Subject: Wheeled robot for schools

Hello,

We supply technology kits to schools. We need a wheeled robot that pupils of ten and over build from a construction kit, program and take apart again, class after class. We expect to sell 2,000 a year. It is a middle-priced product: cost counts, but a kit must outlast several classes.

Once built, it has to fit a shelf space 175 mm wide, 220 mm long and 240 mm high, and weigh no more than 950 g. It runs indoors on dry floors. It should reach 0.5 m/s, turn on the spot between desks, climb a 10 degree ramp and pass over an 8 mm cable. One charge must last a 45-minute lesson. Pupils will hold a wheel still, and that must not burn anything out.

The robot should measure the distance ahead, notice obstacles behind, follow a dark line 15 mm wide, hear a clap, answer a button and read the humidity. It takes commands by radio, and programs through a USB type B cable without being taken apart.

Pupils must join the body by hand, with no more than 30 N on any single connection. Pulling off a wheel may take up to 90 N. We also want pupils to open a drive and count its teeth.

Schools keep spare gearmotors and wheels, so ours must be interchangeable with them. The shaft is 5.4 mm round, 3.5 mm across its flats and 8.5 mm long. Two M3 fixing holes lie 17.5 mm apart, 20 mm from the shaft. The supply is 7.2 V from rechargeable AA cells, which are charged outside the robot.

Our maker is a small injection moulder. It assembles by hand, and its presses take mouldings up to 120 mm long.

Kind regards

**Design reasoning**

**What the floor asks of the drives**

I size everything at the 950 g limit: 9.3 N in all, or 2.33 N on each of four wheels. The 10 degree ramp, with 3 % rolling resistance, needs 9.3 × (0.174 + 0.03) = 1.9 N. A small brushed motor behind a 48:1 reduction gives 0.03 N m at the wheel for good, at 0.4 A, and 0.1 N m for a short time.

1. **Four driven wheels, steered by their two sides.** A steered front axle can't turn on the spot. Two driven wheels and a castor can, but each would need 1.9 × 0.0325 / 2 = 0.031 N m on the ramp, more than the motor bears for good. Four wheels need 0.015 N m each.

2. **A short wheelbase and a wide track.** When four wheels turn on the spot, they scrub sideways. With a friction of 0.8, each needs 0.8 × 2.33 × 0.0325 × 35/√(35² + 65.5²) = 0.029 N m at a wheelbase of 70 mm and a track of 131 mm. Rolling adds 0.002 N m, which the motor bears for a short turn. A wheelbase equal to the track would need 0.043 N m. The 65 mm tyres leave 5 mm between them, so the base can hardly be shorter.

**A gear train that pupils can read**

3. **48:1 in four stages.** At 200 rpm without load the robot runs π × 0.065 × 200/60 = 0.68 m/s. The same motor behind 120:1 would reach only 0.27 m/s. A 9-tooth pinion drives a 24-tooth crown gear, which turns the motion through a right angle. Three spur pairs follow: 12:36, 16:32 and 12:36. Each pair adds up to 48 teeth of module 0.5, so all have 12 mm centres and stack on two steel pins.

4. **Acetal and PA6 in turn.** No gear meshes with its own plastic. At 0.1 N m the last pair carries 0.1/0.009 = 11 N. Over a 2.6 mm face that is about 11/(2.6 × 0.5 × 0.3) = 28 MPa at the tooth root.

5. **A two-part ABS case with 1.2 mm walls.** Off the robot, it opens once two screws and a clear PET strap are removed. The output runs directly in the case walls. The wheel's overhang and its sideways scrub put (2.33 × 20.8 + 1.6 × 32.5)/17.6 = 5.7 N on the inner wall. That bends the 2 mm axle pin to 5.7 × 14.1/0.785 = 102 MPa, about half of what soft steel bears in rotating bending (200 MPa).

6. **Motors pointing away from each other.** A gearmotor reaches 53 mm from its shaft to the motor's tail. Two pointing inward would need 107 mm, and the axles are 70 mm apart. Facing outward, they also put their fixing holes 55 mm from the robot's middle, clear of the cells. An acetal bridge carries both gearmotors of an axle on uprights 3 mm thick, with slots that keep the square nuts from turning.

**A body that ten-year-olds can rebuild**

7. **Small tiles and forked joints.** A one-piece shell would be about 180 mm long, too long for the presses, and would leave nothing to build. Screwed plates need tools. Square tiles of 19.5 mm, 3.5 mm thick, on a 23 mm grid make the flat faces. Four across give a body 99.5 mm wide. One robot takes 140 tiles and about 230 joints, so the main moulds see some 280,000 tiles a year.

8. **A snap between a bead and a barb.** Tiles are ABS. Joints are acetal, because their lobes must flex and slide. Each lobe lifts (1.4 − 1.1)/2 = 0.15 mm over the bead, which takes about 16 N per fork. The barb stops 0.09 mm short of rest on a 30 degree ramp and so draws the tile against the joint. This takes the rattle out of the tall neck until creep eases it; how soon is to be tested.

9. **Sensor boards held like tiles.** The same fork clicks into a slot in a 1.6 mm board. The lift is 0.25 mm, so the force rises to 16 × 0.25/0.15 = 27 N. No brackets are needed.

**Cells, current and held wheels**

10. **Six AA cells low between the axles.** The holder is 57 × 46 × 30 mm and drops out through the floor. Its cover has two captive M2.5 screws in brass inserts. A 2.6 A resettable fuse links two of the cells.

11. **One driver channel for each motor.** Each is limited to 0.9 A, and a 0.4 A resettable fuse then trips if a wheel stays held. The driver board is stacked on the controller's rear sockets, with a keyed plug for each motor and a larger one for the supply.

12. **Two USB sockets.** The nose closes off the front one. Its twin faces a window in the left wall, so programs load with the robot whole.

**Where the sensors look**

13. The rangefinder sits in a fixed head, held by its corners. Two infrared boards look rearward from under the roof. Two reflective sensors look down, 27 mm apart, so they straddle the 15 mm line. Sound, button and humidity boards sit in the right wall.

**Making**

- Tiles, joints, bridges, cover, gears, cases and rims: injection moulded. Joints leave the mould lengthwise, with 0.5 degrees of draft from their middle. The longest moulding is the cover, at 99 mm.
- Rims: glass-filled PA6, with two slides for the tyre's bed.
- Tyres: natural rubber, cured between two tread slides and stripped off the core.
- Labels and motor straps: die-cut PET. The straps are bent hot.
- Boards: FR4, etched and populated.
- Bought: motors, pins, screws, cells and holder, switch, connectors, rangefinder, radio and sponge liners.

**Assembly and service**

1. Build the gearmotors: pins, gears and motor into one half, then lid, screws and strap.
2. Snap the floor together with its bridges and line sensors, and bolt on the motors.
3. Build the deck with controller, driver and radio.
4. Join rear wall, floor and deck. Add the side walls, and plug in the leads. Motor leads rise through the deck's open seam.
5. Plug in the rangefinder's lead and press on the roof with neck and head, then the cheeks, then the nose from the front.
6. Press on the wheels, then fit the cells and their cover.

To reach the plugs later, take off the nose and lift the roof.

**Check against the brief**

- Size: met, at 158 × 198 × 209.5 mm over tyres, switch lever and the head's free lobe.
- Mass: estimated at 850 g, to be weighed.
- Speed: 0.68 m/s without load; 0.5 m/s is to be tested on the floor.
- Ramp: met by calculation, 0.015 of 0.03 N m.
- Turning on the spot: 0.031 N m with rolling at 950 g, against 0.03 N m for good. There is no reserve for long turns, which miss by this sum: software must cut them short, and it is to be tested on rubber flooring.
- 8 mm cable: the body clears it, with 11.2 mm under the line sensors; the wheels' climb is to be tested.
- 45 minutes: 4 × 0.4 + 0.2 = 1.8 A needs 1.35 Ah. Cells of 1.9 Ah should do; to be tested.
- Held wheel: limited and fused; to be tested warm.
- Hand forces: 16 N on a tile, 27 N on a board and 75 N at most on a wheel, all estimates to be tested. An error of 0.05 mm on each face of the bead shifts the tile's force by a third, so these mould details need close control. A board 10 % too thick, as FR4 may come, takes 16 × 0.33/0.15 = 35 N, over the 30 N limit, so boards must be held to 1.66 mm. The roof meets four forks at once and the right wall eight, 64 N and 128 N unless they go on corner by corner.
- Line following: to be tested. The ground clearance holds the sensors further from the floor than suits them: 11.2 mm, against about 2.5 mm for the best signal. If it is too weak, a type with more reach must replace them.
- Distance ahead: to be tested. The head looks out from 192 mm up and can miss a low object close to the nose. The buyer must say how low it has to see; that may take a second sensor in the nose.
- Obstacles behind, clap, button, humidity and radio: a sensor or module is fitted for each; to be tested.
- USB, 7.2 V from AA cells (6 × 1.2 V), shaft (5.4 × 3.5 × 8.5 mm), fixing holes (17.5 mm apart, 20 mm from the shaft) and 120 mm moulding limit (99 mm): met. Spare gearmotors need our plug on their leads.
- Opening a drive: met. Once the nose, the roof, the wheel and the wall or cheek beside it are off, its plug and two M3 screws free it from the robot. Then two case screws and a strap open it.
- Several classes of use: to be tested, above all the wear of the snaps.
- Cost: not costed. The kit needs 23 moulds, which is heavy for 2,000 a year. It must be costed before tooling starts.

Other trade-offs:

- Four stalled motors pull the supply down to 5.4 V, exactly what the 5 V converter and its diode need. That leaves no reserve against a reset, so it stays open: the 0.9 A limit must come down.
- The motors are 6 V types, so their drive must be held to about 83 % of the supply.
- The short wheelbase lets the robot rear up on a hard start, so starts need a ramp in software.
- Without encoders it won't hold a straight course by itself.

design.py (build123d, millimetres) builds the pieces and their assembly, and ends with product, the parts list, where each made piece names the folder of its shop programs. Its other words: bodies: what moves as one, the first standing still; joins: how the copies of a body hold; joints: a tree, each at 0 in the pose drawn; couples: gears, screws, belts and cables; rolls: how it runs on the floor; cables: drawn only; order: each copy with the way it comes from, and how far; show: about six seconds of the product at work; along: threaded on before the wire is fixed; yearly: how many are made in a year; spec: the ratings, loads, sizes and flows of such a product; drives: what moves each axis. Part 1 of 2:

FILE: design.py
"""Four-wheeled teaching robot of snap tiles. It drives toward -y; its right side is -x."""
import math
from functools import cache
from itertools import groupby

from build123d import *


sin, cos = lambda a: math.sin(math.radians(a)), lambda a: math.cos(math.radians(a))
tan = lambda a: sin(a) / cos(a)

# Tiles and joints
TILE, THICK, WIDE = 19.5, 3.5, 7.5
PITCH = TILE + THICK
PLAY = 0.1
SPINE = TILE - PLAY
DRAFT = 0.5
CROWN = TILE / 2 * tan(DRAFT)  # the draft crowns a spine; a tile's edge is as hollow, so that it can't rock there
LOBE_R, POCKET_R, EDGE_BREAK = 4, 4.1, 0.2
# The snap: a lobe (62 N/mm) lifts 0.15 over a tile's bead, so a fork goes on and comes off with about 16 N
SLOT, BARB_GAP, MOUTH = 1.7, 1.1, 1.9  # between a fork's lobes: at their roots, at their barbs and at their tips
BARB_CREST, BARB_LAND, CATCH = 3.25, 0.1, 30  # from the spine; the angle of the barb's back
WEB, BEAD, LANE, CHEEK_THICK = 1, 1.4, 6.2, 1.65  # the bead lies in the lane that the barbs run along; the cheeks beside it fill the slot
DRAW = 0.09  # the barbs stop this far short of rest, and draw the tile against the spine
GROOVE = 0.3  # along each fork, for the edge of a board
CORE_D, CORE_DEPTH = 1.2, 3
DIMPLE_D, DIMPLE_DEPTH = 1.2, 0.15
LABEL = (38, 20.5, 0.2)
NOSE_LABEL_LEGS, NOSE_LABEL_BEND = (18.2, 4.5), 0.5  # above and below the chin's edge

# Grid of the body: seams and tiles in turn
INNER = (WIDE + TILE) / 2
SEAM, OUTER, WALL = INNER + PITCH / 2, INNER + PITCH, INNER + 1.5 * PITCH
ACROSS = [-WALL, -OUTER, -SEAM, -INNER, 0, INNER, SEAM, OUTER, WALL]
REAR = 3.5 * PITCH
ALONG = [REAR - k * PITCH / 2 for k in range(15)]
FLOOR = 19
DECK, ROOF = FLOOR + 2 * PITCH, FLOOR + 4 * PITCH
LEVELS = [ROOF - k * PITCH / 2 for k in range(9)]
ROOF_FRONT, FLOOR_FRONT = -PITCH - TILE / 2, -3 * PITCH - TILE / 2

# Bent joints, as legs along their middle plane and the turns between them
BEND = 31
SHORT_LEG, LONG_LEG, TOE_LEG = 0.8, 4, 1.3
CHIN_TURN = 90 - BEND
RAIL_RUN = LONG_LEG + 2 * TILE + WIDE + SHORT_LEG
NOSE_RUN = LONG_LEG + 2 * TILE + THICK + SHORT_LEG
CHIN_RUN = SHORT_LEG + TILE + TOE_LEG
CHIN_FLAT = (ROOF - FLOOR - RAIL_RUN * sin(BEND) - NOSE_RUN * sin(2 * BEND) - CHIN_RUN * sin(CHIN_TURN)) / sin(2 * BEND + CHIN_TURN / 2)
NECK_LEG = (SEAM - PITCH / 2) / sin(BEND) - LONG_LEG - TILE
TOE_Y = ROOF_FRONT - SHORT_LEG - RAIL_RUN * cos(BEND) - NOSE_RUN * cos(2 * BEND) - CHIN_FLAT * cos(2 * BEND + CHIN_TURN / 2) + CHIN_RUN * cos(CHIN_TURN)
BENT = {
    "bend": ((SHORT_LEG, LONG_LEG), (BEND,)),
    "chin": ((SHORT_LEG, CHIN_FLAT, SHORT_LEG), (CHIN_TURN / 2, CHIN_TURN / 2)),
    "toe": ((TOE_LEG, FLOOR_FRONT - TOE_Y), (CHIN_TURN,)),  # its long leg reaches the floor's front tile
    "neck": ((LONG_LEG, NECK_LEG), (BEND,)),
}
NECK = ROOF + THICK / 2 + TILE + SHORT_LEG + (LONG_LEG + TILE + NECK_LEG) * cos(BEND) + LONG_LEG + TILE / 2
HEAD = NECK + PITCH

# Wheels, around their axle with z outward from the tyre's inner side
WHEEL_D, WHEEL_WIDTH, WHEELBASE, TRACK = 65, 27, 70, 131
AXLE = WHEEL_D / 2
BARREL_R, FLANGE_R, FLANGE, RIM_WALL = 25, 27, 1.7, 1.5
SPOKES, SPOKE_TIP, SPOKE_VALLEY, SPOKE_BLEND, SPOKE_BACK = 5, 6, 10.5, 2.5, 18
HUB_D, HUB_FACE, DISH_D, DISH_DEPTH = 8.4, 25, 15, 3
HUB_CAP_D, HUB_CAP_TOP = 8, 23.8
SOCKET_PLAY, SOCKET_LAND, LAND_PRESS = 0.15, 2, 0.02  # a short land centres the shaft's end
RIB_R, RIB_CRUSH, RIB_LENGTH = 0.45, 0.04, 4.4  # four ribs grip the shaft; the wheel pulls off with 75 N at most
TYRE_STRETCH = 1  # of the beads' radius, on the rim
TYRE_WALL, TREAD_BLOCKS, TREAD_DEPTH, TREAD_GROOVE = 2.2, 24, 0.9, 1.2

# Gearmotor, with z outward along the output and x toward the motor
CASE_END, CASE_FRONT, CASE_HEIGHT, CASE_HALF, CASE_WALL = -11.25, 26.3, 22.5, 9.4, 1.2
CASE_NECK_END, CASE_NECK_FLAT, EAR_END = 38, 8.6, -16
FIX_X, FIX_SPAN, FIX_D = 20, 17.5, 3.1
CASE_SCREW, CASE_SCREW_SEAT = (23.3, 5.3), 7.4
PEG, PEG_D, CORING = (-8.6, 8.6), 1.6, (23.9, 8.8)
LUG_X, LUG = 31.5, 3.8
SHAFT_D, SHAFT_FLATS, SHAFT_SHOULDER, SHAFT_END = 5.4, 3.5, 10, 18.5  # the output of a TT gearmotor
PIN_D, GEAR_BORE, JOURNAL_PLAY, PRESS, ROTOR_FLAT = 2, 2.1, 0.12, 0.04, 1.5  # the idler pin sits in its seats without play
AXLE_PIN, IDLER_PIN = (-13, 11), (-8.5, 9.5)
MODULE, PRESSURE_ANGLE, SHIFT, BACKLASH, CENTRES = 0.5, 20, 0.3, 0.04, 12
WHEEL_ADDENDUM = 1.1  # the contact ratio stays over 1.2 when the tooth forces have taken up all play
MOTOR_TEETH, CROWN_TEETH, SECOND_TEETH, THIRD_TEETH, OUTPUT_TEETH = 9, (24, 12), (36, 16), (32, 12), 36  # wheel, pinion: 48 to 1 in all
CROWN_Z, SECOND_Z, THIRD_Z, OUTPUT_Z, STUB_Z = (-7.1, -3.95, -2.95, 3.4), (-6.7, -4.3, -2.7, 5.2), (3.5, 5, 8.1), (5.3, 7.9, 8.1), (-8.1, -6.8)
CAN_D, CAN_FLATS, CAN_LENGTH, CAP_LENGTH, CAP_BOSS, ROTOR_OUT, PINION_LENGTH = 20, 15, 20.5, 4.5, 2, 9.5, 5  # motor of size 130
MOTOR_TAIL = CASE_FRONT + CAN_LENGTH + CAP_LENGTH + CAP_BOSS
TAG = (CASE_FRONT + CAN_LENGTH + 2.5, 6, -10.5)
STRAP, STRAP_WIDTH, STRAP_R, STRAP_WINDOW, STRAP_TIP = 0.8, 10, 2, 4.2, 26.4
BRIDGE_Y, BRIDGE_WEB = 2 * PITCH, 2.5  # a bridge carries the two gearmotors of an axle
TAB_THICK, TAB_HEIGHT, NUT_SLOT, NUT_WALL = 3, 26.5, 5.8, 1.6
SQUARE_NUT = (5.5, 1.8)  # DIN 562 M3
TAB_OFFSET = WHEELBASE / 2 + FIX_X - BRIDGE_Y
MOTOR_X = SEAM + TAB_THICK / 2 + CASE_HALF
WHEEL_Z = (TRACK - WHEEL_WIDTH) / 2 - MOTOR_X
DRIVES = {"front right": (-1, -1, 38), "rear right": (-1, 1, 52), "rear left": (1, 1, 0), "front left": (1, -1, 40)}  # side, end, angle of a spoke

# Boards
BOARD, PIN_PITCH, PIN, HEADER_BODY, SOCKET_HEIGHT, JUMPER_LENGTH = 1.6, 2.54, 0.64, 2.5, 8.5, 14
# Keyed connectors, JST PH, XH and VH: pitch, pin, end pin to end, depth, pins off the middle, height, height with the plug
JST = {"PH": (2, 0.5, 1.95, 4.5, 0.55, 6, 8), "XH": (2.5, 0.64, 2.45, 5.75, 0.5, 7, 9.8), "VH": (3.96, 1.14, 2.9, 9.7, 0.35, 11, 16.5)}
INLET_WALL, INLET_FLOOR, INLET_KEY = 0.6, 1.5, 1.6
MODULE_SIDE, BOARD_R = 24.5, 1.5
BARB_SLOT, TONGUE = (7, 1.2), 11  # a fork's barbs click into the slot, and draw the tongue into the joint's groove
SOUND_Y, BUTTON_Y, HUMIDITY_Y = 1.5 * PITCH + (MODULE_SIDE + 0.3) / 2, 1.5 * PITCH - (MODULE_SIDE + 0.3) / 2, -28
MICROPHONE_AT, TRIMMER_AT, BUTTON_AT, DHT_AT, DHT_LEGS, DHT_LIFT = (6, -0.5), (-4, -0.5), (0, 0.7), (0, -3), 7, 1.5
BUTTON_TRAVEL = 0.3
OBSTACLE_HEIGHT, EYES_AT = 22.5, [(-4.5, 6), (4.5, 6)]  # its top lies behind the roof's edge
LINE_LENGTH, REFLEX_AT, REFLEX_PEGS, REFLEX_PEG_HOLE = 26, (0, 7), 3.8, 2.5  # Vishay TCRT5000
MODULE_INLETS = {"Sound": (-8.9, 2, 90), "Button": (8.9, 0, 90), "Humidity": (-8.9, 6.5, 90), "Line": (0, -3.2, 0), "Obstacle": (0, -1.5, 0)}  # on the back
STANDOFF, STANDOFF_STUD = 5, 8
CONTROLLER_Z = DECK + THICK / 2 + STANDOFF
CONTROLLER_WIDTH, CONTROLLER_Y = 80, (-75, 55)
POSTS, POST_HOLE = [(s * SEAM, y) for y in (-2.5 * PITCH, 1.5 * PITCH) for s in (-1, 1)], 3.2
USB_FRONT, USB_LEGS, SOUNDER_AT = (2.5, -68.5, 0), (6, 2), (17.5, -65.5)  # x, y, angle; the front socket serves while the nose is off
USB_SIDE = (OUTER, 2 * PITCH, 90)  # its twin takes the cable through a window in the left wall
SOCKET_X, SOCKET_Y = 9.5 * PIN_PITCH, (-16, 17)
INPUT_X = 34  # of the sensors' headers
INPUTS = {"Button": (-1, 9, 3), "Sound": (-1, 19, 3), "Line-1": (-1, 29, 3), "Obstacle-1": (-1, 38.5, 3), "Radio": (-1, 49, 4),
          "Humidity": (1, -3, 3), "Rangefinder": (1, 8, 4), "Line-2": (1, 19, 3), "Obstacle-2": (1, 29, 3)}  # side, y, pins
DRIVER_Z = CONTROLLER_Z + BOARD + SOCKET_HEIGHT + HEADER_BODY
DRIVER_PINS = (("VIN", "VIN", "GND", "GND", "D5", "D6", "D5", "D6"), ("VIN", "VIN", "GND", "GND", "D9", "D10", "D9", "D10"))
POWER_STRIP_Y, POWER_PINS = 52.6, ("VIN",) * 4 + ("GND",) * 4  # a third strip, which props the driver under its plugs
DRIVER_WIDTH, DRIVER_Y = 55, (5, CONTROLLER_Y[1])  # stacked on the rear sockets
OUTLET_Y, OUTLETS = 47.3, {"rear right": -20, "front right": -10, "front left": 10, "rear left": 20}  # the supply's inlet stands between them
SUPPLY_Y = 45.3  # that inlet is deeper than the outlets, and keeps clear of the third strip's solder joints
RANGEFINDER, CAN_SPAN, TRANSDUCER_D, TRANSDUCER_HEIGHT = (45, 20, 1.2), 27, 16, 12  # HC-SR04
RANGEFINDER_PINS = (0, -9.5, -3.8)
RADIO, RADIO_AT, RADIO_PINS = (37, 16, 1.6), (24, 3 * PITCH), (-20.5, 0, 3)  # HC-06

# Supply
CELL_D, CELL_LENGTH, CELL_BAY, CELL_PITCH = 14.3, 50.3, 14.6, 14.7
HOLDER, HOLDER_LIP, HOLDER_PLAY, TAPE = (57, 46, 30), 10.4, 0.3, 1
COVER, COVER_TOP, COVER_EAR, COVER_BOSS, FENCE, FENCE_LEAD = 3, 2, 7.2, 7, (2.2, 3), 1.2
COVER_SCREW, INSERT, INSERT_HOLE, KEEPER = (2.5, 8), (3.5, 4), 6.5, (5, 0.5)  # the screws go into brass inserts, and washers keep them in the cover
ARM, ARM_LIP, ARM_FLARE = (8, 3), (2, 5.5), 1.2  # the arms' lips and ribs lead the holder to the middle
HOLDER_Z = FLOOR + COVER_TOP + HOLDER[2] / 2
FUSE, FUSE_TAB = (12, 5.5, 1), (4, 4, 0.3)
SNAP, SNAP_SPAN, SNAP_STUD = (26, 13, 6), 12.7, (5.7, 3)  # press studs as on a 9 V battery (IEC 6LR61)
CELLS = [(k * CELL_PITCH, s * 7.7) for s in (-1, 1) for k in (-1, 0, 1)]
SWITCH_BUSH, SWITCH_LUGS, SWITCH_THROW = 6, (-2.5, 2.5), 24
WIRE_D, SUPPLY_WIRE_D, WIRE_PITCH, WIRE_BEND = 1.2, 1.6, 1.3, 6  # 0.2 and 0.5 mm2

LOW = (Align.CENTER, Align.CENTER, Align.MIN)
HIGH = (Align.CENTER, Align.CENTER, Align.MAX)


def polar(radius, angle):
    return radius * cos(angle), radius * sin(angle)


# ---------------------------------------------------------------- tiles

def seat(thickness):
    """How far from the spine the catching edge of a bead or board of that thickness lies."""
    return BARB_CREST - (thickness - BARB_GAP) / 2 / tan(CATCH) + DRAW


@cache
def pocket():
    """What is cut from both faces at a tile's edge (x = 0): it leaves the web, its bead, and a cheek on each side of the bead."""
    cheek, bead = [(0.6, CHEEK_THICK / 2), (5, CHEEK_THICK / 2)], [(0.6, BEAD / 2), (seat(BEAD), BEAD / 2), (seat(BEAD) + (BEAD - WEB) / 2 / tan(CATCH), WEB / 2), (5, WEB / 2)]
    with BuildPart() as cutter:
        for floor, width in ((cheek, 2 * POCKET_R + 2), (bead, LANE)):
            with BuildSketch(Plane.XZ):
                Polygon((-1, WEB / 2), (0, WEB / 2), *floor, (5, THICK), (-1, THICK), align=None)
            extrude(amount=width / 2, both=True)
        with Locations((0, 0, WEB / 2)):
            Cone(POCKET_R, POCKET_R + EDGE_BREAK, THICK / 2, align=LOW, mode=Mode.INTERSECT)
        mirror(about=Plane.XY)
    return cutter.part


def tile_edges(corners):
    """The middle of each edge of a tile, with x pointing out."""
    return [Rot(Z=k * 360 / corners) * Pos(TILE / 2 / math.tan(math.pi / corners)) for k in range(corners)]


def tile(corners, dimples, dimple_depth):
    inradius = tile_edges(corners)[0].position.X
    outline = [(edge * Pos(x, y)).position for edge in tile_edges(corners) for x, y in ((-CROWN, 0), (0, TILE / 2))]
    with BuildPart() as part:
        with BuildSketch():
            Polygon(*[(p.X, p.Y) for p in outline], align=None)
        extrude(amount=THICK / 2, both=True)
        chamfer(part.edges().filter_by(Plane.XY), EDGE_BREAK)
        with PolarLocations(inradius, corners):
            add(pocket(), rotation=(0, 0, 180), mode=Mode.SUBTRACT)
        with Locations([(x, y, s * THICK / 2) for x, y in dimples for s in (-1, 1)]):
            Cylinder(DIMPLE_D / 2, 2 * dimple_depth, mode=Mode.SUBTRACT)
    return part.part


@cache
def make_square_tile():
    return tile(4, [(0, 0)], DIMPLE_DEPTH)


def make_triangle_tile():
    return tile(3, [polar(7, a) for a in (60, 180, 300)], 0.8)


def make_switch_tile():
    """A square tile with a hole for an M6 bush"""
    with BuildPart() as part:
        add(make_square_tile())
        Hole(SWITCH_BUSH / 2 + 0.1)
    return part.part


def make_label():
    with BuildPart() as part:
        with BuildSketch():
            RectangleRounded(*LABEL[:2], 0.5)
        extrude(amount=LABEL[2])
    return part.part


def make_nose_label():
    """It lies round the chin's edge, which is the z axis; its upper leg runs along -x."""
    (upper, lower), turn, thick = NOSE_LABEL_LEGS, CHIN_TURN / 2, LABEL[2]
    x, y = polar(lower, -turn)
    with BuildPart() as part:
        with BuildSketch() as section:
            Polygon((-upper, 0), (0, 0), (x, y), (x + thick * sin(turn), y + thick * cos(turn)), (thick * sin(turn / 2) / cos(turn / 2), thick), (-upper, thick), align=None)
            for k, radius in ((1, NOSE_LABEL_BEND + thick), (0, NOSE_LABEL_BEND)):
                fillet(section.vertices().sort_by_distance((0, k, 0))[0], radius)
        extrude(amount=LABEL[0] / 2, both=True)
    return part.part


# ---------------------------------------------------------------- joints, with their spine along z

def drafted(section, length):
    """A bar along z that is parted in the middle, and has draft toward both ends."""
    with BuildPart() as part:
        extrude(section, length / 2, dir=(0, 0, 1))
        draft(part.faces().filter_by(Plane.XY, reverse=True), Plane.XY, DRAFT)
        mirror(about=Plane.XY)
    return part.part


@cache
def fork():
    """Two half-round lobes that point along x, each with a barb."""
    foot, ramp = BARB_CREST - (SLOT - BARB_GAP) / 2 / tan(CATCH), LOBE_R - BARB_CREST - BARB_LAND
    with BuildPart() as part:
        with BuildSketch() as lobe:
            Polygon((-GROOVE, SLOT / 2), (foot, SLOT / 2), (BARB_CREST, BARB_GAP / 2), (LOBE_R - ramp, BARB_GAP / 2),
                    (LOBE_R + ramp, MOUTH - BARB_GAP / 2), (LOBE_R + ramp, THICK / 2), (-GROOVE, THICK / 2), align=None)
        add(drafted(lobe.sketch, 2 * LOBE_R + 2))
        mirror(about=Plane.XZ)
        Cylinder(LOBE_R, 2 * THICK, rotation=(90, 0, 0), mode=Mode.INTERSECT)
    return part.part


def course(kind):
    """The start of a bent joint's legs, each with x along the leg, and their end."""
    legs, turns = BENT[kind]
    frames = [Location()]
    for leg, turn in zip(legs, (*turns, 0)):
        frames.append(frames[-1] * Pos(leg) * Rot(Z=-turn))
    return frames


def forks(kind):
    """The root of each fork of a joint, with x toward its tile."""
    if kind in BENT:
        return [Rot(Z=180), course(kind)[-1]]
    angles = {"corner": (0, 90), "tee": (0, 90, 180)}.get(kind, (0, 180))
    return [Rot(Z=a) * Pos((WIDE if kind == "wide" else THICK) / 2) for a in angles]


def spine(kind):
    """The corners of a joint's spine, and the place of the holes in its ends."""
    if kind not in BENT:
        half = (WIDE if kind == "wide" else THICK) / 2
        return [(-half, -THICK / 2), (half, -THICK / 2), (half, THICK / 2), (-half, THICK / 2)], (0, 0)
    frames, turns = course(kind), (0, *BENT[kind][1], 0)
    inner, outer = ([(f * Rot(Z=t / 2) * Pos(0, s * THICK / 2 / cos(t / 2))).position for f, t in zip(frames, turns)] for s in (-1, 1))
    corners = inner + outer[::-1]
    middle = Face(Wire.make_polygon(corners)).center()
    return [(p.X, p.Y) for p in corners], (middle.X, middle.Y)


def joint(kind):
    corners, core = spine(kind)
    with BuildPart() as part:
        with BuildSketch() as section:
            Polygon(*corners, align=None)
            with Locations(forks(kind)):
                Rectangle(2 * CROWN, THICK)
                Rectangle(2 * GROOVE, SLOT, mode=Mode.SUBTRACT)
        add(drafted(section.sketch, SPINE))
        with Locations(forks(kind)):
            add(fork())
        with Locations((*core, SPINE / 2), (*core, -SPINE / 2)):
            Cylinder(CORE_D / 2, 2 * CORE_DEPTH, mode=Mode.SUBTRACT)
        if kind == "wide":
            with Locations((0, THICK / 2), (0, -THICK / 2)):
                Cylinder(DIMPLE_D / 2, 2 * DIMPLE_DEPTH, rotation=(90, 0, 0), mode=Mode.SUBTRACT)
    return part.part


def make_narrow_joint():
    return joint("narrow")


def make_wide_joint():
    return joint("wide")


def make_corner_joint():
    return joint("corner")


def make_tee_joint():
    return joint("tee")


def make_bend_joint():
    return joint("bend")


def make_chin_joint():
    return joint("chin")


def make_toe_joint():
    return joint("toe")


def make_neck_joint():
    return joint("neck")


def make_motor_bridge():
    """Two narrow joints with an upright each, and a web between them that bears the wheels' overhang. Two arms take the corners of the cells' holder,
    and a boss the insert for the cover's screw"""
    front, face, foot = TAB_OFFSET + 4, SEAM + TAB_THICK / 2, SLOT / 2 + 0.05
    arms, beside, behind = COVER_TOP + HOLDER[2] + HOLDER_PLAY, HOLDER[1] / 2 + HOLDER_PLAY, HOLDER[0] / 2 + HOLDER_PLAY - BRIDGE_Y
    inner, outer, lip = beside + ARM_LIP[0] - ARM[0], beside + ARM_LIP[0], arms - ARM_LIP[1]
    screws = [AXLE - FLOOR + s * FIX_SPAN / 2 for s in (-1, 1)]
    with BuildPart() as side:
        for length in (front, -4):
            with BuildSketch(), Locations((face, (foot + TAB_HEIGHT) / 2)):
                Rectangle(2 * TAB_THICK, TAB_HEIGHT - foot)
            extrude(amount=length, taper=DRAFT)
        split(bisect_by=Plane.YZ.offset(face), keep=Keep.BOTTOM)
        with Locations((SEAM, 0)):
            add(joint("narrow"))
        with BuildSketch(Plane.XY.offset(front)), Locations([(face - NUT_WALL + 0.04, y) for y in screws]):  # slots keep the square nuts from turning
            Rectangle(2, NUT_SLOT, align=(Align.MAX, Align.CENTER))
        extrude(amount=-7.4, taper=DRAFT, mode=Mode.SUBTRACT)
        with Locations([(SEAM, y, TAB_OFFSET) for y in screws]):
            Cylinder(POST_HOLE / 2, 2 * TAB_THICK, rotation=(0, 90, 0), mode=Mode.SUBTRACT)
    with BuildPart() as rib:
        with BuildSketch(), Locations((inner + 1, lip)):
            Rectangle(ARM_LIP[0], ARM_LIP[1] + 1, align=Align.MIN)
        extrude(amount=behind, taper=DRAFT)
        split(bisect_by=Plane((0, arms - 2, behind), z_dir=(0, 1, 1)))
    with BuildPart() as arm:
        with BuildSketch():
            Polygon((inner, arms), (beside, arms), (beside, arms - 2), (beside + ARM_FLARE, lip), (outer + 0.4, lip), (outer, arms + ARM[1]), (inner, arms + ARM[1]), align=None)
        extrude(amount=behind - 4, dir=(0, 0, 1), taper=DRAFT)
        add(rib.part)
    with BuildPart() as part:
        with BuildSketch():
            Polygon((0, 4), (SEAM, 4), (SEAM, TAB_HEIGHT - 1), (outer + 0.6, lip - 0.6), (outer + 0.6, arms + ARM[1] + 0.2), (0, arms + ARM[1] + 0.2), align=None)
            with Locations((INNER - 0.5, 17)):
                RectangleRounded(12, 14, 3, mode=Mode.SUBTRACT)
            mirror(about=Plane.YZ)
        extrude(amount=BRIDGE_WEB / 2, both=True)
        for half in (side.part, arm.part):
            add([half, half.mirror(Plane.YZ)])
        with Locations(Plane.ZX.offset(COVER_TOP)):
            Cylinder(COVER_BOSS / 2, INSERT_HOLE + 1.5, align=LOW)
            Cylinder(INSERT[0] / 2, INSERT_HOLE, align=LOW, mode=Mode.SUBTRACT)
    return part.part


def make_battery_cover():
    """It shuts the floor under the cells; its fence takes the holder, and its ears are screwed to the bridges"""
    room = (HOLDER[1] + 2 * HOLDER_PLAY, HOLDER[0] + 2 * HOLDER_PLAY)
    with BuildPart() as part:
        with BuildSketch():
            RectangleRounded(2 * (OUTER - TILE / 2 - HOLDER_PLAY), 2 * (BRIDGE_Y - TILE / 2 - HOLDER_PLAY), 2)
            SlotCenterToCenter(2 * BRIDGE_Y, COVER_EAR, rotation=90)
        extrude(amount=-COVER)
        with BuildSketch():
            RectangleRounded(room[0] + 2 * FENCE[0], room[1] + 2 * FENCE[0], FENCE[0])
            Rectangle(*room, mode=Mode.SUBTRACT)
        extrude(amount=FENCE[1], taper=3)
        chamfer(part.faces().sort_by(Axis.Z)[-1].inner_wires()[0].edges(), FENCE_LEAD)
        with GridLocations(0, 2 * BRIDGE_Y, 1, 2):
            CounterBoreHole(COVER_SCREW[0] / 2 + 0.2, KEEPER[0] / 2 + 0.2, KEEPER[1])
    return part.part


# ---------------------------------------------------------------- wheel

def star(inset):
    """The outline of the five spokes, drawn in by inset."""
    step, tip = 360 / SPOKES, BARREL_R - 0.8 - 2 * inset
    half = math.degrees(math.atan((SPOKE_TIP / 2 - inset) / tip))
    return [polar(r, k * step + a) for k in range(SPOKES) for r, a in ((tip, -half), (tip, half), (SPOKE_VALLEY - 1.3 * inset, step / 2))]


def spoke_face(drop):
    """The section of the spokes' face, dished at the hub, lowered by drop."""
    face = [(DISH_D / 3, HUB_FACE - DISH_DEPTH), (DISH_D / 2, HUB_FACE), (DISH_D / 2 + 1.5, HUB_FACE), (BARREL_R, HUB_FACE - 3)]
    return [(0, SPOKE_BACK), (0, face[0][1] - drop), *((r + (0.6 * drop if r < 8 else 0), z - drop) for r, z in face), (BARREL_R, SPOKE_BACK)]


def spokes(inset):
    with BuildPart() as part:
        with BuildSketch(Plane.XY.offset(SPOKE_BACK)) as outline:
            Polygon(*star(inset), align=None)
            fillet(outline.vertices().sort_by_distance((0, 0, 0))[:SPOKES], SPOKE_BLEND + inset)
        extrude(amount=HUB_FACE - SPOKE_BACK + 0.5, taper=3)
        with BuildSketch(Plane.XZ):
            Polygon(*spoke_face(inset), align=None)
        revolve(axis=Axis.Z, mode=Mode.INTERSECT)
    return part.part


def shaft_section(size):
    """The output shaft's round with its two flats, larger by size."""
    with BuildSketch() as section:
        Circle((SHAFT_D + size) / 2)
        Rectangle(2 * SHAFT_D, SHAFT_FLATS + size, mode=Mode.INTERSECT)
    return section.sketch


def make_rim():
    bore, top, hub_end = BARREL_R - RIM_WALL, WHEEL_WIDTH, SHAFT_SHOULDER - WHEEL_Z
    socket_end, rib = SHAFT_END - WHEEL_Z + 0.5, RIB_R - RIB_CRUSH
    with BuildPart() as part:
        with BuildSketch(Plane.XZ):
            Polygon((bore + 0.2, 0.3), (FLANGE_R - 0.8, 0.3), (FLANGE_R - 0.8, FLANGE - 0.1), (BARREL_R, FLANGE), (BARREL_R, top - FLANGE), (FLANGE_R, top - FLANGE + 0.1),
                    (FLANGE_R, top - 0.5), (FLANGE_R - 0.5, top), (BARREL_R, top), (BARREL_R - 0.3, top - 1), (bore + 0.3, top - 1.4), (bore, SPOKE_BACK), align=None)
        revolve(axis=Axis.Z)
        add(spokes(0))
        add(spokes(RIM_WALL), mode=Mode.SUBTRACT)
        with BuildSketch(Plane.XZ):
            Polygon((0, hub_end), (HUB_D / 2 - 0.3, hub_end), (HUB_D / 2, hub_end + 0.3), (HUB_D / 2 + 0.3, HUB_FACE - DISH_DEPTH + 0.3), (0, HUB_FACE - DISH_DEPTH + 0.3), align=None)
        revolve(axis=Axis.Z)
        with Locations((0, 0, HUB_FACE - DISH_DEPTH)):
            Cone(HUB_CAP_D / 2, HUB_CAP_D / 2 - 0.2, HUB_CAP_TOP - HUB_FACE + DISH_DEPTH, align=LOW)
        fillet(part.edges().filter_by(GeomType.CIRCLE).filter_by_position(Axis.Z, HUB_CAP_TOP - 0.01, HUB_CAP_TOP + 0.01).sort_by(SortBy.RADIUS)[0], 0.5)
        for size, end in ((-LAND_PRESS, socket_end), (SOCKET_PLAY, socket_end - SOCKET_LAND)):  # socket for a TT shaft
            extrude(Plane.XY.offset(hub_end) * shaft_section(size), end - hub_end, mode=Mode.SUBTRACT)
        chamfer(part.faces().sort_by(Axis.Z)[0].inner_wires()[0].edges(), 0.4)
        with Locations([(s * x, s * y, socket_end - RIB_LENGTH) for x, y in ((SHAFT_D / 2 + rib, 0), (0, SHAFT_FLATS / 2 + rib)) for s in (-1, 1)]):
            Cylinder(RIB_R, RIB_LENGTH, align=LOW)
            Cone(0.2, RIB_R, 1.5, align=HIGH)
        with Locations((0, 0, socket_end)):
            Cone(1.55, 1.3, HUB_CAP_TOP - RIM_WALL - socket_end, align=LOW, mode=Mode.SUBTRACT)
    return part.part


def make_tyre():
    """Its beads are drawn as moulded, although the rim stretches them"""
    middle, bead, casing = WHEEL_WIDTH / 2, BARREL_R - TYRE_STRETCH, AXLE - TYRE_WALL
    outside = [(bead, FLANGE), (FLANGE_R + 0.1, FLANGE), (FLANGE_R + 0.4, 0), (AXLE, 0)]
    inside = [(casing, TYRE_WALL + 1), (FLANGE_R + 2, TYRE_WALL), (FLANGE_R + 0.5, FLANGE + TYRE_WALL), (bead, FLANGE + TYRE_WALL)]
    both_sides = lambda half: half + [(r, WHEEL_WIDTH - z) for r, z in reversed(half)]
    with BuildPart() as part:
        with BuildSketch(Plane.XZ) as section:
            Polygon(*both_sides(outside), *both_sides(inside[::-1])[::-1], align=None)
            fillet(section.vertices().group_by(Axis.X)[-1], 2.5)
            with Locations((AXLE, middle - 7.8), (AXLE, middle + 7.8)):
                Rectangle(2 * TREAD_DEPTH, TREAD_GROOVE, mode=Mode.SUBTRACT)
        revolve(axis=Axis.Z)
        for side in (-1, 1):
            with PolarLocations(AXLE, TREAD_BLOCKS), Locations(Location((0, side * 2, middle + side * 3.4), (45 * side, 0, 0))):  # chevrons
                Box(2 * TREAD_DEPTH, TREAD_GROOVE, 7.5, mode=Mode.SUBTRACT)
            with PolarLocations(AXLE, TREAD_BLOCKS), Locations(Location((-0.3, 0, middle + side * 11.6), (0, -15 * side, 0))):  # shoulder notches
                Box(2 * TREAD_DEPTH + 0.4, TREAD_GROOVE, 5.5, mode=Mode.SUBTRACT)
    return part.part


def make_tyre_liner():
    with BuildPart() as part:
        with Locations((0, 0, WHEEL_WIDTH / 2)):
            Cylinder(AXLE - TYRE_WALL, WHEEL_WIDTH - 2 * (FLANGE + TYRE_WALL))
            Hole(BARREL_R)
    return part.part


# ---------------------------------------------------------------- gearmotor

def teeth(count, shift, addendum):
    """The outline of an involute gear with a tooth on +x; each flank is one arc."""
    pitch_r = MODULE * count / 2
    base_r, tip_r, root_r = pitch_r * cos(PRESSURE_ANGLE), pitch_r + MODULE * (addendum + shift), pitch_r - MODULE * (1.25 - shift)
    involute = lambda a: math.tan(a) - a
    thickness = MODULE * (math.pi / 2 + 2 * shift * math.tan(math.radians(PRESSURE_ANGLE))) - BACKLASH
    half = lambda r: math.degrees(thickness / 2 / pitch_r + involute(math.radians(PRESSURE_ANGLE)) - involute(math.acos(min(1, base_r / r))))
    foot_r = max(base_r, root_r)
    flank = (foot_r, (foot_r + tip_r) / 2, tip_r)
    with BuildSketch() as outline:
        with BuildLine():
            for k in range(count):
                at, then = k * 360 / count, (k + 1) * 360 / count
                for side in (-1, 1):
                    ThreePointArc([polar(r, at + side * half(r)) for r in flank])
                    if foot_r > root_r:
                        Line(polar(root_r, at + side * half(root_r)), polar(foot_r, at + side * half(foot_r)))
                Line(polar(tip_r, at - half(tip_r)), polar(tip_r, at + half(tip_r)))
                Line(polar(root_r, at + half(root_r)), polar(root_r, then - half(root_r)))
        make_face()
    return outline.sketch


def toothed(count, shift, z0, z1, addendum=1):
    with BuildPart() as part:
        extrude(Plane.XY.offset(z0) * teeth(count, shift, addendum), z1 - z0, dir=(0, 0, 1))
    return part.part


def make_motor_pinion():
    with BuildPart() as part:
        add(toothed(MOTOR_TEETH, SHIFT, 0, PINION_LENGTH, addendum=0.9))
        with BuildSketch():  # for the motor's flatted shaft
            Circle((PIN_D - PRESS) / 2)
            with Locations((ROTOR_FLAT - PIN_D / 2, 0)):
                Rectangle(PIN_D, PIN_D, align=(Align.MIN, Align.CENTER), mode=Mode.SUBTRACT)
        extrude(amount=PINION_LENGTH, mode=Mode.SUBTRACT)
    return part.part


def make_crown_gear():
    """Its hub keeps the third gear clear of the motor's pinion."""
    foot, back, face, top = CROWN_Z
    with BuildPart() as tooth:
        for radius, root, tip in ((5.9, 0.52, 0.22), (7, 0.75, 0.13)):
            with BuildSketch(Plane.YZ.offset(radius)):
                Polygon((-root, face), (root, face), (tip, face + 1), (-tip, face + 1), align=None)
        loft(ruled=True)
    with BuildPart() as part:
        add(toothed(CROWN_TEETH[1], SHIFT, foot, back))
        with Locations((0, 0, back)):
            Cylinder(7.15, face - back, align=LOW)
            Cone(2.2, 2, top - back, align=LOW)
        with PolarLocations(0, CROWN_TEETH[0]):
            add(tooth.part)
        Hole(GEAR_BORE / 2)
    return part.part


def make_second_gear():
    back, face, shoulder, top = SECOND_Z
    with BuildPart() as part:
        add(toothed(SECOND_TEETH[0], -SHIFT, back, face, WHEEL_ADDENDUM))
        with Locations((0, 0, face)):
            Cone(4.72, 4.68, shoulder - face, align=LOW)
        add(toothed(SECOND_TEETH[1], SHIFT, shoulder, top))
        Hole(GEAR_BORE / 2)
    return part.part


def make_third_gear():
    back, face, top = THIRD_Z
    with BuildPart() as part:
        add(toothed(THIRD_TEETH[0], -SHIFT, back, face, WHEEL_ADDENDUM))
        add(toothed(THIRD_TEETH[1], SHIFT, face, top))
        Hole(GEAR_BORE / 2)
    return part.part


def shaft_end(collar, pin_end):
    """One end of the output from its collar outward: journal, flats, and holes for the axle pin and a wheel screw."""
    with BuildPart() as part:
        with Locations((0, 0, collar[0])):
            Cylinder(3.5, collar[1] - collar[0], align=LOW)
            Cylinder(SHAFT_D / 2, SHAFT_SHOULDER - collar[0], align=LOW)
        extrude(Plane.XY.offset(SHAFT_SHOULDER) * shaft_section(0), SHAFT_END - SHAFT_SHOULDER)
        chamfer(part.faces().sort_by(Axis.Z)[-1].edges(), 0.4)
        with Locations((0, 0, pin_end)):
            Cylinder((PIN_D - PRESS) / 2, pin_end, align=HIGH, mode=Mode.SUBTRACT)
        with Locations((0, 0, SHAFT_END)):
            Cylinder(0.85, 4.5, align=HIGH, mode=Mode.SUBTRACT)
    return part.part


def make_output_gear():
    back, face, collar = OUTPUT_Z
    with BuildPart() as part:
        add(toothed(OUTPUT_TEETH, -SHIFT, back, face, WHEEL_ADDENDUM))
        Hole((PIN_D - PRESS) / 2)
        add(shaft_end((face, collar), AXLE_PIN[1]))
    return part.part


def make_shaft_stub():
    return shaft_end((-STUB_Z[1], -STUB_Z[0]), -AXLE_PIN[0])


def can_section(size):
    """The motor's round with its two flats, larger by size."""
    with BuildSketch() as section:
        Circle((CAN_D + size) / 2)
        Rectangle(2 * CAN_D, CAN_FLATS + size, mode=Mode.INTERSECT)
    return section.sketch


@cache
def case_room():
    """The hollow of a case half: gear well, pinion channel and motor pocket."""
    well, depth = CASE_HEIGHT / 2 - CASE_WALL, CASE_HALF - CASE_WALL
    with BuildPart() as room:
        extrude(Plane.YZ.offset(CASE_FRONT - 1) * can_section(0.1), CASE_NECK_END - CASE_FRONT + 1)
        split(bisect_by=Plane((CASE_FRONT, 0, CAN_FLATS / 2), z_dir=(cos(0.6), 0, -sin(0.6))))  # the can's seat leans with the draft
        with BuildSketch():
            Polygon(*[polar(well, 90 + 22.5 * k) for k in range(9)], (16, -well), (16, -7.6), (18.7, -5.9), (20.7, -2), (CASE_FRONT - CASE_WALL, -2),
                    (CASE_FRONT - CASE_WALL, 2), (20.7, 2), (18.7, 5.9), (16, 7.6), (16, well), align=None)
        extrude(amount=depth, taper=DRAFT)
        with BuildSketch(Plane.YZ.offset(CENTRES)):
            Circle(3.1)
        extrude(amount=CASE_FRONT - CENTRES + 1)
    return room.part


@cache
def case_half():
    """What both halves share; they part at z = 0."""
    with BuildPart() as part:
        with BuildSketch():
            with Locations(((CASE_END + CASE_FRONT) / 2, 0)):
                RectangleRounded(CASE_FRONT - CASE_END, CASE_HEIGHT, 2)
        extrude(amount=CASE_HALF, taper=DRAFT)
        with BuildSketch(Plane.YZ.offset(CASE_FRONT - 2)):
            Circle(CASE_HEIGHT / 2 - 0.1)
            Rectangle(CASE_HEIGHT, CASE_NECK_FLAT, align=(Align.CENTER, Align.MIN), mode=Mode.INTERSECT)
        extrude(amount=CASE_NECK_END - CASE_FRONT + 2)
        with BuildSketch(Plane.XZ):  # the neck's end leans with the draft
            Polygon((CASE_NECK_END, 0), (CASE_NECK_END + 1, 0), (CASE_NECK_END + 1, CASE_HALF), (CASE_NECK_END - 0.2, CASE_HALF), align=None)
        extrude(amount=CASE_HEIGHT, both=True, mode=Mode.SUBTRACT)
        with BuildSketch(Plane.XZ):  # lug for the strap
            Polygon((LUG_X - LUG / 2, CASE_NECK_FLAT), (LUG_X + LUG / 2, CASE_NECK_FLAT), (LUG_X, CASE_HALF), (LUG_X - LUG / 2, CASE_HALF), align=None)
        extrude(amount=LUG / 2, both=True)
        with BuildSketch():  # ear
            with Locations((EAR_END + 3, 0)):
                RectangleRounded(6, 5.5, 1)
            with Locations((EAR_END + 2.6, 0)):
                Circle(1.4, mode=Mode.SUBTRACT)
        extrude(amount=CASE_WALL)
        add(case_room(), mode=Mode.SUBTRACT)
        Hole((SHAFT_D + JOURNAL_PLAY) / 2)
        with Locations([(FIX_X, s * FIX_SPAN / 2) for s in (-1, 1)]):
            Cone(FIX_D / 2 + 0.1, FIX_D / 2, CASE_HALF, align=LOW, mode=Mode.SUBTRACT)
        with Locations([(CORING[0], s * CORING[1]) for s in (-1, 1)]):
            Cone(1.1, 1, 6, align=LOW, mode=Mode.SUBTRACT)
    return part.part


def make_case_base():
    seat = -CROWN_Z[0] + 0.1
    with BuildPart() as part:
        add(case_half())
        with Locations((CENTRES, 0, seat)):
            Cylinder(2.2, CASE_HALF - CASE_WALL - seat, align=LOW)
            Cylinder(PIN_D / 2, -IDLER_PIN[0] - seat, align=LOW, mode=Mode.SUBTRACT)
        with Locations([(CASE_SCREW[0], s * CASE_SCREW[1]) for s in (-1, 1)]):
            Cone(0.9, 0.82, CASE_SCREW_SEAT - 0.1, align=LOW, mode=Mode.SUBTRACT)
        with Locations([(PEG[0], s * PEG[1]) for s in (-1, 1)]):
            Cone(PEG_D / 2 + 0.05, PEG_D / 2, 3, align=LOW, mode=Mode.SUBTRACT)
    return part.part


def make_case_lid():
    with BuildPart() as part:
        add(case_half())
        with Locations((CENTRES, 0, CASE_HALF)):
            Cone(2.2, 2, 1.4, align=LOW)
        with Locations((CENTRES, 0, IDLER_PIN[1] + 0.1)):
            Cylinder(PIN_D / 2, 3, align=HIGH, mode=Mode.SUBTRACT)
        with Locations([(CASE_SCREW[0], s * CASE_SCREW[1]) for s in (-1, 1)]):
            Cone(1.3, 1.2, CASE_SCREW_SEAT, align=LOW, mode=Mode.SUBTRACT)
            with Locations((0, 0, CASE_SCREW_SEAT)):
                Cylinder(2.2, CASE_HALF, align=LOW, mode=Mode.SUBTRACT)
        with Locations([(PEG[0], s * PEG[1]) for s in (-1, 1)]):
            Cone(PEG_D / 2 - 0.15, PEG_D / 2, 2, align=HIGH)
    return part.part


def make_motor_strap():
    with BuildPart() as part:
        with BuildSketch(Plane.XZ) as band:
            for out, mode in ((STRAP, Mode.ADD), (0, Mode.SUBTRACT)):
                with Locations((MOTOR_TAIL + out, 0)):
                    RectangleRounded(2 * (MOTOR_TAIL - STRAP_TIP), 2 * (CASE_NECK_FLAT + out), STRAP_R + out, align=(Align.MAX, Align.CENTER), mode=mode)
            split(bisect_by=Plane.YZ.offset(STRAP_TIP))
        extrude(amount=STRAP_WIDTH / 2, both=True)
        with Locations((LUG_X, 0)):
            Box(STRAP_WINDOW, STRAP_WINDOW, 3 * CASE_HALF, mode=Mode.SUBTRACT)
    return part.part


def make_motor_can():
    with BuildPart() as part:
        extrude(Plane.YZ.offset(CASE_FRONT) * can_section(0), CAN_LENGTH)
        with BuildSketch(Plane.YZ.offset(CASE_FRONT)):
            Circle(3)
        extrude(amount=-1.6)
        Cylinder(PIN_D / 2 + 0.02, 2 * MOTOR_TAIL, rotation=(0, 90, 0), mode=Mode.SUBTRACT)
    return part.part


def make_motor_cap():
    with BuildPart() as part:
        extrude(Plane.YZ.offset(CASE_FRONT + CAN_LENGTH) * can_section(0), CAP_LENGTH)
        with BuildSketch(Plane.YZ.offset(MOTOR_TAIL)):
            Circle(5)
        extrude(amount=-CAP_BOSS)
        Cylinder(PIN_D / 2 + 0.02, 2 * (MOTOR_TAIL - 1), rotation=(0, 90, 0), mode=Mode.SUBTRACT)
        with Locations([(TAG[0], s * TAG[1], TAG[2]) for s in (-1, 1)]):  # solder tags
            Box(1.8, 0.4, 4, align=LOW)
    return part.part


def make_motor_rotor():
    with BuildPart() as part:
        Cylinder(PIN_D / 2, MOTOR_TAIL - 1.1 - CASE_FRONT + ROTOR_OUT, align=LOW)
        chamfer(part.edges().filter_by(GeomType.CIRCLE), 0.3)
        with Locations((ROTOR_FLAT - PIN_D / 2, 0)):
            Box(PIN_D, PIN_D, PINION_LENGTH, align=(Align.MIN, Align.CENTER, Align.MIN), mode=Mode.SUBTRACT)
    return part.part


# ---------------------------------------------------------------- boards, with their parts on +z

MODULES = {  # width, height, and how far the fork under its lower edge stands off the middle
    "Sound": (MODULE_SIDE, MODULE_SIDE, SOUND_Y - 2 * PITCH),
    "Button": (MODULE_SIDE, MODULE_SIDE, BUTTON_Y - PITCH),
    "Humidity": (MODULE_SIDE, MODULE_SIDE, HUMIDITY_Y + PITCH),
    "Line": (TILE, LINE_LENGTH, 0),
    "Obstacle": (TILE, OBSTACLE_HEIGHT, 0),
}


def grips(kind):
    """Where forks grip a sensor board, with x pointing out: at its lower edge, and at both sides if it is as wide as a tile."""
    width, height, shift = MODULES[kind]
    sides = [Pos(0, (TILE - height) / 2) * edge for edge in tile_edges(4)[::2]]
    return [Pos(shift, -height / 2) * Rot(Z=-90), *(sides if width == TILE else [])]


def module_board(kind):
    """A board that stands in for a tile."""
    with BuildPart() as part:
        with BuildSketch():
            RectangleRounded(*MODULES[kind][:2], BOARD_R)
            with Locations(grips(kind)):
                Polygon((0, -TONGUE / 2), (GROOVE, 1 - TONGUE / 2), (GROOVE, TONGUE / 2 - 1), (0, TONGUE / 2), align=None)
                with Locations((-seat(BOARD) - BARB_SLOT[1] / 2, 0)):
                    SlotOverall(*BARB_SLOT, rotation=90, mode=Mode.SUBTRACT)
        extrude(amount=BOARD)
    return part.part


def make_sound_board():
    return module_board("Sound")


def make_button_board():
    return module_board("Button")


def make_humidity_board():
    return module_board("Humidity")


def make_line_board():
    with BuildPart() as part:
        add(module_board("Line"))
        with Locations(REFLEX_AT), GridLocations(0, REFLEX_PEGS, 1, 2):
            Hole(REFLEX_PEG_HOLE / 2)
    return part.part


def make_obstacle_board():
    return module_board("Obstacle")


def plain_board(width, ends):
    with BuildPart() as part:
        with BuildSketch():
            with Locations((0, sum(ends) / 2)):
                RectangleRounded(width, ends[1] - ends[0], BOARD_R)
        extrude(amount=BOARD)
    return part.part


def make_controller_board():
    with BuildPart() as part:
        add(plain_board(CONTROLLER_WIDTH, CONTROLLER_Y))
        with Locations(POSTS):
            Hole(POST_HOLE / 2)
        with Locations([Pos(x, y) * Rot(Z=turn) for x, y, turn in (USB_FRONT, USB_SIDE)]), Locations((0, USB_LEGS[1])), GridLocations(2 * USB_LEGS[0], 0, 2, 1):  # for the sockets' shields
            Hole(1.15)
    return part.part


def make_driver_board():
    pitch, row = JST["VH"][0], SUPPLY_Y - JST["VH"][4]
    with BuildPart() as part:
        add(plain_board(DRIVER_WIDTH, DRIVER_Y))
        with Locations((-pitch / 2, row), (pitch / 2, row)):  # for the pins of the supply's header, and for its peg
            Hole(0.85)
        with Locations((pitch / 2 + 1.5, row - 3.4)):
            Hole(0.7)
    return part.part


# ---------------------------------------------------------------- bought parts; legs that are soldered through a board end at its face

def make_pin_strip():
    with BuildPart() as part:
        Box(8 * PIN_PITCH, PIN_PITCH, HEADER_BODY, align=LOW)
        with GridLocations(PIN_PITCH, 0, 8, 1):
            Box(PIN, PIN, HEADER_BODY + 6, align=LOW)
    return part.part


def make_jumper_socket():
    with BuildPart() as part:
        Box(PIN_PITCH - 0.04, PIN_PITCH - 0.04, JUMPER_LENGTH, align=LOW)
        Box(PIN - 0.02, PIN - 0.02, 6.5, align=LOW, mode=Mode.SUBTRACT)
    return part.part


def make_inlet(series, pins):
    """A shrouded header; the slot in its wall takes the plug's key."""
    pitch, pin, end, depth, row, height, _ = JST[series]
    length = (pins - 1) * pitch + 2 * end
    with BuildPart() as part:
        Box(length, depth, height, align=LOW)
        with Locations((0, 0, INLET_FLOOR)):
            Box(length - 2 * INLET_WALL, depth - 2 * INLET_WALL, height, align=LOW, mode=Mode.SUBTRACT)
        chamfer(part.faces().sort_by(Axis.Z)[-1].inner_wires()[0].edges(), 0.3)
        with Locations((0, depth / 2, INLET_FLOOR)):
            Box(INLET_KEY, 3 * INLET_WALL, height, align=LOW, mode=Mode.SUBTRACT)
        with Locations((0, row)), GridLocations(pitch, 0, pins, 1):
            Box(pin, pin, height - 0.8, align=LOW)
    return part.part


def make_plug(series, pins):
    pitch, pin, end, depth, row, height, mated = JST[series]
    length = (pins - 1) * pitch + 2 * end
    with BuildPart() as part:
        with Locations((0, 0, INLET_FLOOR)):
            Box(length - 2 * INLET_WALL - PLAY, depth - 2 * INLET_WALL - PLAY, mated - INLET_FLOOR, align=LOW)
            chamfer(part.faces().sort_by(Axis.Z)[0].edges(), 0.3)
        with Locations((0, depth / 2, INLET_FLOOR + 1)):  # key
            Box(INLET_KEY - 2 * PLAY, 2 * INLET_WALL, mated - INLET_FLOOR - 1, align=(Align.CENTER, Align.MAX, Align.MIN))
        with Locations((0, 0, mated)):  # collar, to pull it by
            Box(length, depth, 1, align=HIGH)
        with Locations((0, row)), GridLocations(pitch, 0, pins, 1):
            Box(pin - 0.02, pin - 0.02, height, align=LOW, mode=Mode.SUBTRACT)
    return part.part


def make_socket_strip():
    with BuildPart() as part:
        Box(8 * PIN_PITCH, PIN_PITCH, SOCKET_HEIGHT, align=LOW)
        with Locations((0, 0, SOCKET_HEIGHT)), GridLocations(PIN_PITCH, 0, 8, 1):
            Box(PIN - 0.02, PIN - 0.02, 6.5, align=HIGH, mode=Mode.SUBTRACT)
            Box(1.2, 1.2, 0.6, align=HIGH, mode=Mode.SUBTRACT)
    return part.part


def make_usb_socket():
    """USB type B, with its mouth toward -y."""
    with BuildPart() as part:
        Box(12, 16, 11, align=LOW)
        with BuildSketch(Plane.XZ.offset(8)) as mouth:
            with Locations((0, 5.5)):
                Rectangle(8.45, 7.78)
                chamfer(mouth.vertices().group_by(Axis.Y)[-1], 1.4)
                Rectangle(5.6, 3.2, mode=Mode.SUBTRACT)
        extrude(amount=-8.9, mode=Mode.SUBTRACT)
    return part.part


def make_sounder():
    with BuildPart() as part:
        Cylinder(6, 9, align=LOW)
        with Locations((0, 0, 9)):
            Hole(1, 2)
    return part.part


def make_sounder_seal():
    with BuildPart() as part:
        with BuildSketch():
            Circle(5.4)
            with Locations((0, 5.2)):
                Circle(2.2)
        extrude(amount=0.2)
    return part.part


def make_microphone():
    with BuildPart() as part:
        Cylinder(4.85, 6.7, align=LOW)
        fillet(part.edges().sort_by(Axis.Z)[-1], 0.5)
        with Locations((0, 0, 6.7)):
            Hole(4, 0.3)
    return part.part


def make_microphone_felt():
    with BuildPart() as part:
        Cylinder(4, 0.4, align=LOW)
    return part.part


def make_trimmer():
    with BuildPart() as part:
        Box(4.5, 6.7, 5, align=LOW)
        with Locations((0.8, 2, 5)):
            Cylinder(1, 1.2, align=LOW)
        with Locations((0.8, 2, 6.2)):
            Box(0.5, 2, 0.7, align=HIGH, mode=Mode.SUBTRACT)
    return part.part


def make_button_body():
    with BuildPart() as part:
        Box(12, 12, 3.5, align=LOW)
        with GridLocations(9, 9, 2, 2):
            Cylinder(0.7, 4.3, align=LOW)
        with Locations((0, 0, 3.5)):
            Hole(3.3, 2.3)
    return part.part


def make_button_lid():
    with BuildPart() as part:
        with BuildSketch(Plane.XY.offset(3.5)):
            Rectangle(11.8, 11.8)
            Circle(3.3, mode=Mode.SUBTRACT)
            with GridLocations(9, 9, 2, 2):
                Circle(0.7, mode=Mode.SUBTRACT)
        extrude(amount=0.3)
    return part.part


def make_button_cap():
    with BuildPart() as part:
        with BuildSketch(Plane.XZ) as section:
            Polygon((0, 1.5), (3.25, 1.5), (3.25, 5.5), (6.4, 5.5), (6.4, 7), (5.7, 7), (5.7, 11), (0, 11), align=None)
            fillet(section.vertices().group_by(Axis.Y)[-1].sort_by(Axis.X)[-1], 0.7)
        revolve(axis=Axis.Z)
    return part.part

def make_humidity_sensor():
    """DHT11, lying on its bent legs, so far off the board that the joint's lobe can open under it."""
    top, leg, reach = DHT_LIFT + 5.5, DHT_LIFT + 1, DHT_LEGS - DHT_AT[1]
    with BuildPart() as part:
        with Locations((0, 0, DHT_LIFT)):
            Box(12, 15.5, top - DHT_LIFT, align=LOW)
        with Locations((0, 0, top)):
            with GridLocations(2.6, 2.8, 4, 5):
                Box(1.5, 1.5, 1.5, align=HIGH, mode=Mode.SUBTRACT)
            with GridLocations(12, 2.8, 2, 5):
                Box(1, 1.2, 1.5, align=HIGH, mode=Mode.SUBTRACT)
        with BuildSketch(*[Plane.YZ.offset((k - 1.5) * PIN_PITCH) for k in range(4)]):
            Polygon((7.5, leg), (reach - 1, leg), (reach - 1, 0), (reach + 1, 0), (reach + 1, 0.3), (reach - 0.6, 0.3), (reach - 0.6, leg + 0.4), (7.5, leg + 0.4), align=None)
        extrude(amount=0.3, both=True)
    return part.part


def make_reflex_sensor():
    """TCRT5000, with its two pegs; the lamp lies at the chamfered end"""
    with BuildPart() as part:
        Box(10.2, 5.8, 5.5, align=LOW)
        chamfer(part.edges().filter_by(Axis.Z).group_by(Axis.X)[-1], 1)
        with GridLocations(4, 0, 2, 1):
            Cylinder(1.5, 7, align=LOW)
        with GridLocations(0, REFLEX_PEGS, 1, 2):
            Box(1.6, 1.4, BOARD + 1, align=HIGH)
    return part.part


def make_infrared_eye():
    """Lamp or phototransistor in a 5 mm case"""
    with BuildPart() as part:
        Cylinder(2.5, 8.6, align=LOW)
        fillet(part.edges().sort_by(Axis.Z)[-1], 2.4)
        Cylinder(2.9, 1, align=LOW)
    return part.part


def make_rangefinder_board():
    """With its three chips and its angled header on the back."""
    with BuildPart() as part:
        Box(*RANGEFINDER)
        with GridLocations(40, 15, 2, 2):
            Hole(1)
        with Locations((0, 0, -RANGEFINDER[2] / 2)):
            with Locations((-16, 0), (0, 0.5), (16, 0)):
                Box(9, 4, 1.6, align=HIGH)
            with Locations((0, RANGEFINDER_PINS[1] + HEADER_BODY / 2)):
                Box(4 * PIN_PITCH, HEADER_BODY, 4.4, align=HIGH)
        with Locations(RANGEFINDER_PINS), GridLocations(PIN_PITCH, 0, 4, 1):
            Box(PIN, 6, PIN, align=(Align.CENTER, Align.MAX, Align.CENTER))
    return part.part


def make_transducer():
    with BuildPart() as part:
        Cylinder(TRANSDUCER_D / 2, TRANSDUCER_HEIGHT, align=LOW)
        fillet(part.edges().sort_by(Axis.Z)[-1], 0.7)
        with Locations((0, 0, TRANSDUCER_HEIGHT)):
            Hole(TRANSDUCER_D / 2 - 1.4, 1.2)
    return part.part


def make_transducer_mesh():
    with BuildPart() as part:
        Cylinder(TRANSDUCER_D / 2 - 1.4, 0.8, align=LOW)
    return part.part


def make_crystal():
    with BuildPart() as part:
        with BuildSketch():
            SlotOverall(10.5, 4)
        extrude(amount=3.5)
        fillet(part.faces().sort_by(Axis.Z)[-1].edges(), 0.5)
    return part.part


def make_radio_module():
    with BuildPart() as part:
        Box(*RADIO, align=LOW)
        with Locations((4, 0, RADIO[2])):
            Box(27, 13, 2, align=LOW)
        with Locations((RADIO_PINS[0], 0, RADIO[2])):
            Box(5, 4 * PIN_PITCH, 2.7, align=(Align.MIN, Align.CENTER, Align.MIN))
        with Locations(RADIO_PINS), GridLocations(0, PIN_PITCH, 1, 4):
            Box(6, PIN, PIN, align=(Align.MAX, Align.CENTER, Align.CENTER))
    return part.part


def make_tape(length, width):
    with BuildPart() as part:
        Box(length, width, TAPE, align=LOW)
    return part.part


def make_battery_holder():
    """Three cells above and three below a middle plate, along x; the springs and contacts on the end walls are plain studs"""
    room = HOLDER[0] - 3
    with BuildPart() as part:
        Box(*HOLDER)
        with BuildSketch(Plane.YZ):
            with Locations(CELLS):
                Circle(CELL_BAY / 2)
            with Locations([(0, s * (HOLDER_LIP + 5)) for s in (-1, 1)]):
                Rectangle(HOLDER[1] + 2, 10)
        extrude(amount=room / 2, both=True, mode=Mode.SUBTRACT)
        with Locations([(s * (room + CELL_LENGTH) / 4, y, z) for y, z in CELLS for s in (-1, 1)]):
            Cylinder(2.5, (room - CELL_LENGTH) / 2, rotation=(0, 90, 0))
        with Locations(Plane.YZ.offset(HOLDER[0] / 2)), GridLocations(SNAP_SPAN, 0, 2, 1):
            Cylinder(SNAP_STUD[0] / 2, SNAP_STUD[1], align=LOW)
    return part.part


def make_battery_snap():
    """A moulded snap whose leads leave its long side; its stud and its socket are drawn alike"""
    with BuildPart() as part:
        with BuildSketch():
            SlotOverall(*SNAP[:2])
        extrude(amount=SNAP[2])
        with GridLocations(SNAP_SPAN, 0, 2, 1):
            Cylinder((SNAP_STUD[0] - PRESS) / 2, SNAP_STUD[1] + 0.2, align=LOW, mode=Mode.SUBTRACT)
    return part.part


def make_cell_fuse():
    """A flat resettable fuse with a nickel tab at each end."""
    with BuildPart() as part:
        Box(*FUSE, align=LOW)
        Box(FUSE[0] + 2 * FUSE_TAB[0], *FUSE_TAB[1:], align=LOW)
    return part.part


def make_cell():
    with BuildPart() as part:
        Cylinder(CELL_D / 2, CELL_LENGTH - 1.2, align=LOW)
        chamfer(part.edges().filter_by(GeomType.CIRCLE), 0.45)
        Cylinder(2.55, CELL_LENGTH, align=LOW)
    return part.part


def make_switch_body():
    """Toggle switch with an M6 x 0.75 bush; z = 0 is the inner face of the wall."""
    with BuildPart() as part:
        Box(8, 13, 9.5, align=HIGH)
        Cylinder(SWITCH_BUSH / 2, 8.5, align=LOW)
        with Locations([(0, y, -9.5) for y in SWITCH_LUGS]):
            Box(2, 0.8, 4, align=HIGH)
        with Locations((0, 0, 6)):
            Sphere(2.05, mode=Mode.SUBTRACT)
            Cone(1.3, 1.85, 2.5, align=LOW, mode=Mode.SUBTRACT)
    return part.part


def make_switch_lever():
    with BuildPart() as part:
        Sphere(2)
        Cone(1.1, 1.5, 12, align=LOW)
        fillet(part.edges().sort_by(Axis.Z)[-1], 1)
    return part.part


def make_standoff():
    with BuildPart() as part:
        with BuildSketch():
            RegularPolygon(2.5, 6, major_radius=False)
        extrude(amount=STANDOFF)
        Cylinder(1.5, STANDOFF_STUD, align=HIGH)
        with Locations((0, 0, STANDOFF)):
            Hole(1.5, 4.2)
    return part.part


def make_screw(d, length, head_d, head_height, point=0.36):
    """Pan head with a cross recess."""
    with BuildPart() as part:
        Cylinder(head_d / 2, head_height, align=LOW)
        fillet(part.edges().sort_by(Axis.Z)[-1], 0.55 * head_height)
        Cylinder(d / 2, length, align=HIGH)
        chamfer(part.edges().sort_by(Axis.Z)[0], point)
        with Locations((0, 0, head_height)), PolarLocations(0, 2, angular_range=180):
            Box(d, d / 5, head_height / 2, align=HIGH, mode=Mode.SUBTRACT)
    return part.part


def make_nut(d, flats, height):
    with BuildPart() as part:
        with BuildSketch():
            RegularPolygon(flats / 2, 6, major_radius=False)
            Circle(d / 2, mode=Mode.SUBTRACT)
        extrude(amount=height)
    return part.part


def make_lock_nut():
    """M3, with its nylon ring."""
    with BuildPart() as part:
        add(make_nut(3, 5.5, 2.4))
        Cylinder(2.6, 4, align=LOW)
        fillet(part.edges().sort_by(Axis.Z)[-1], 0.4)
        Hole(1.5)
    return part.part


def make_square_nut():
    with BuildPart() as part:
        Box(SQUARE_NUT[0], *SQUARE_NUT, align=LOW)
        Hole(1.5)
    return part.part


def make_ring(d, height):
    """An insert or a washer for the cover's screw."""
    with BuildPart() as part:
        Cylinder(d / 2, height, align=HIGH)
        Hole(COVER_SCREW[0] / 2)
    return part.part


def make_pin(ends):
    with BuildPart() as part:
        Cylinder(PIN_D / 2, ends[1] - ends[0], align=LOW)
        chamfer(part.edges().filter_by(GeomType.CIRCLE), 0.2)
    return part.part


# ---------------------------------------------------------------- building: places, joins and the order of assembly

X, Y, Z = Vector(1, 0, 0), Vector(0, 1, 0), Vector(0, 0, 1)
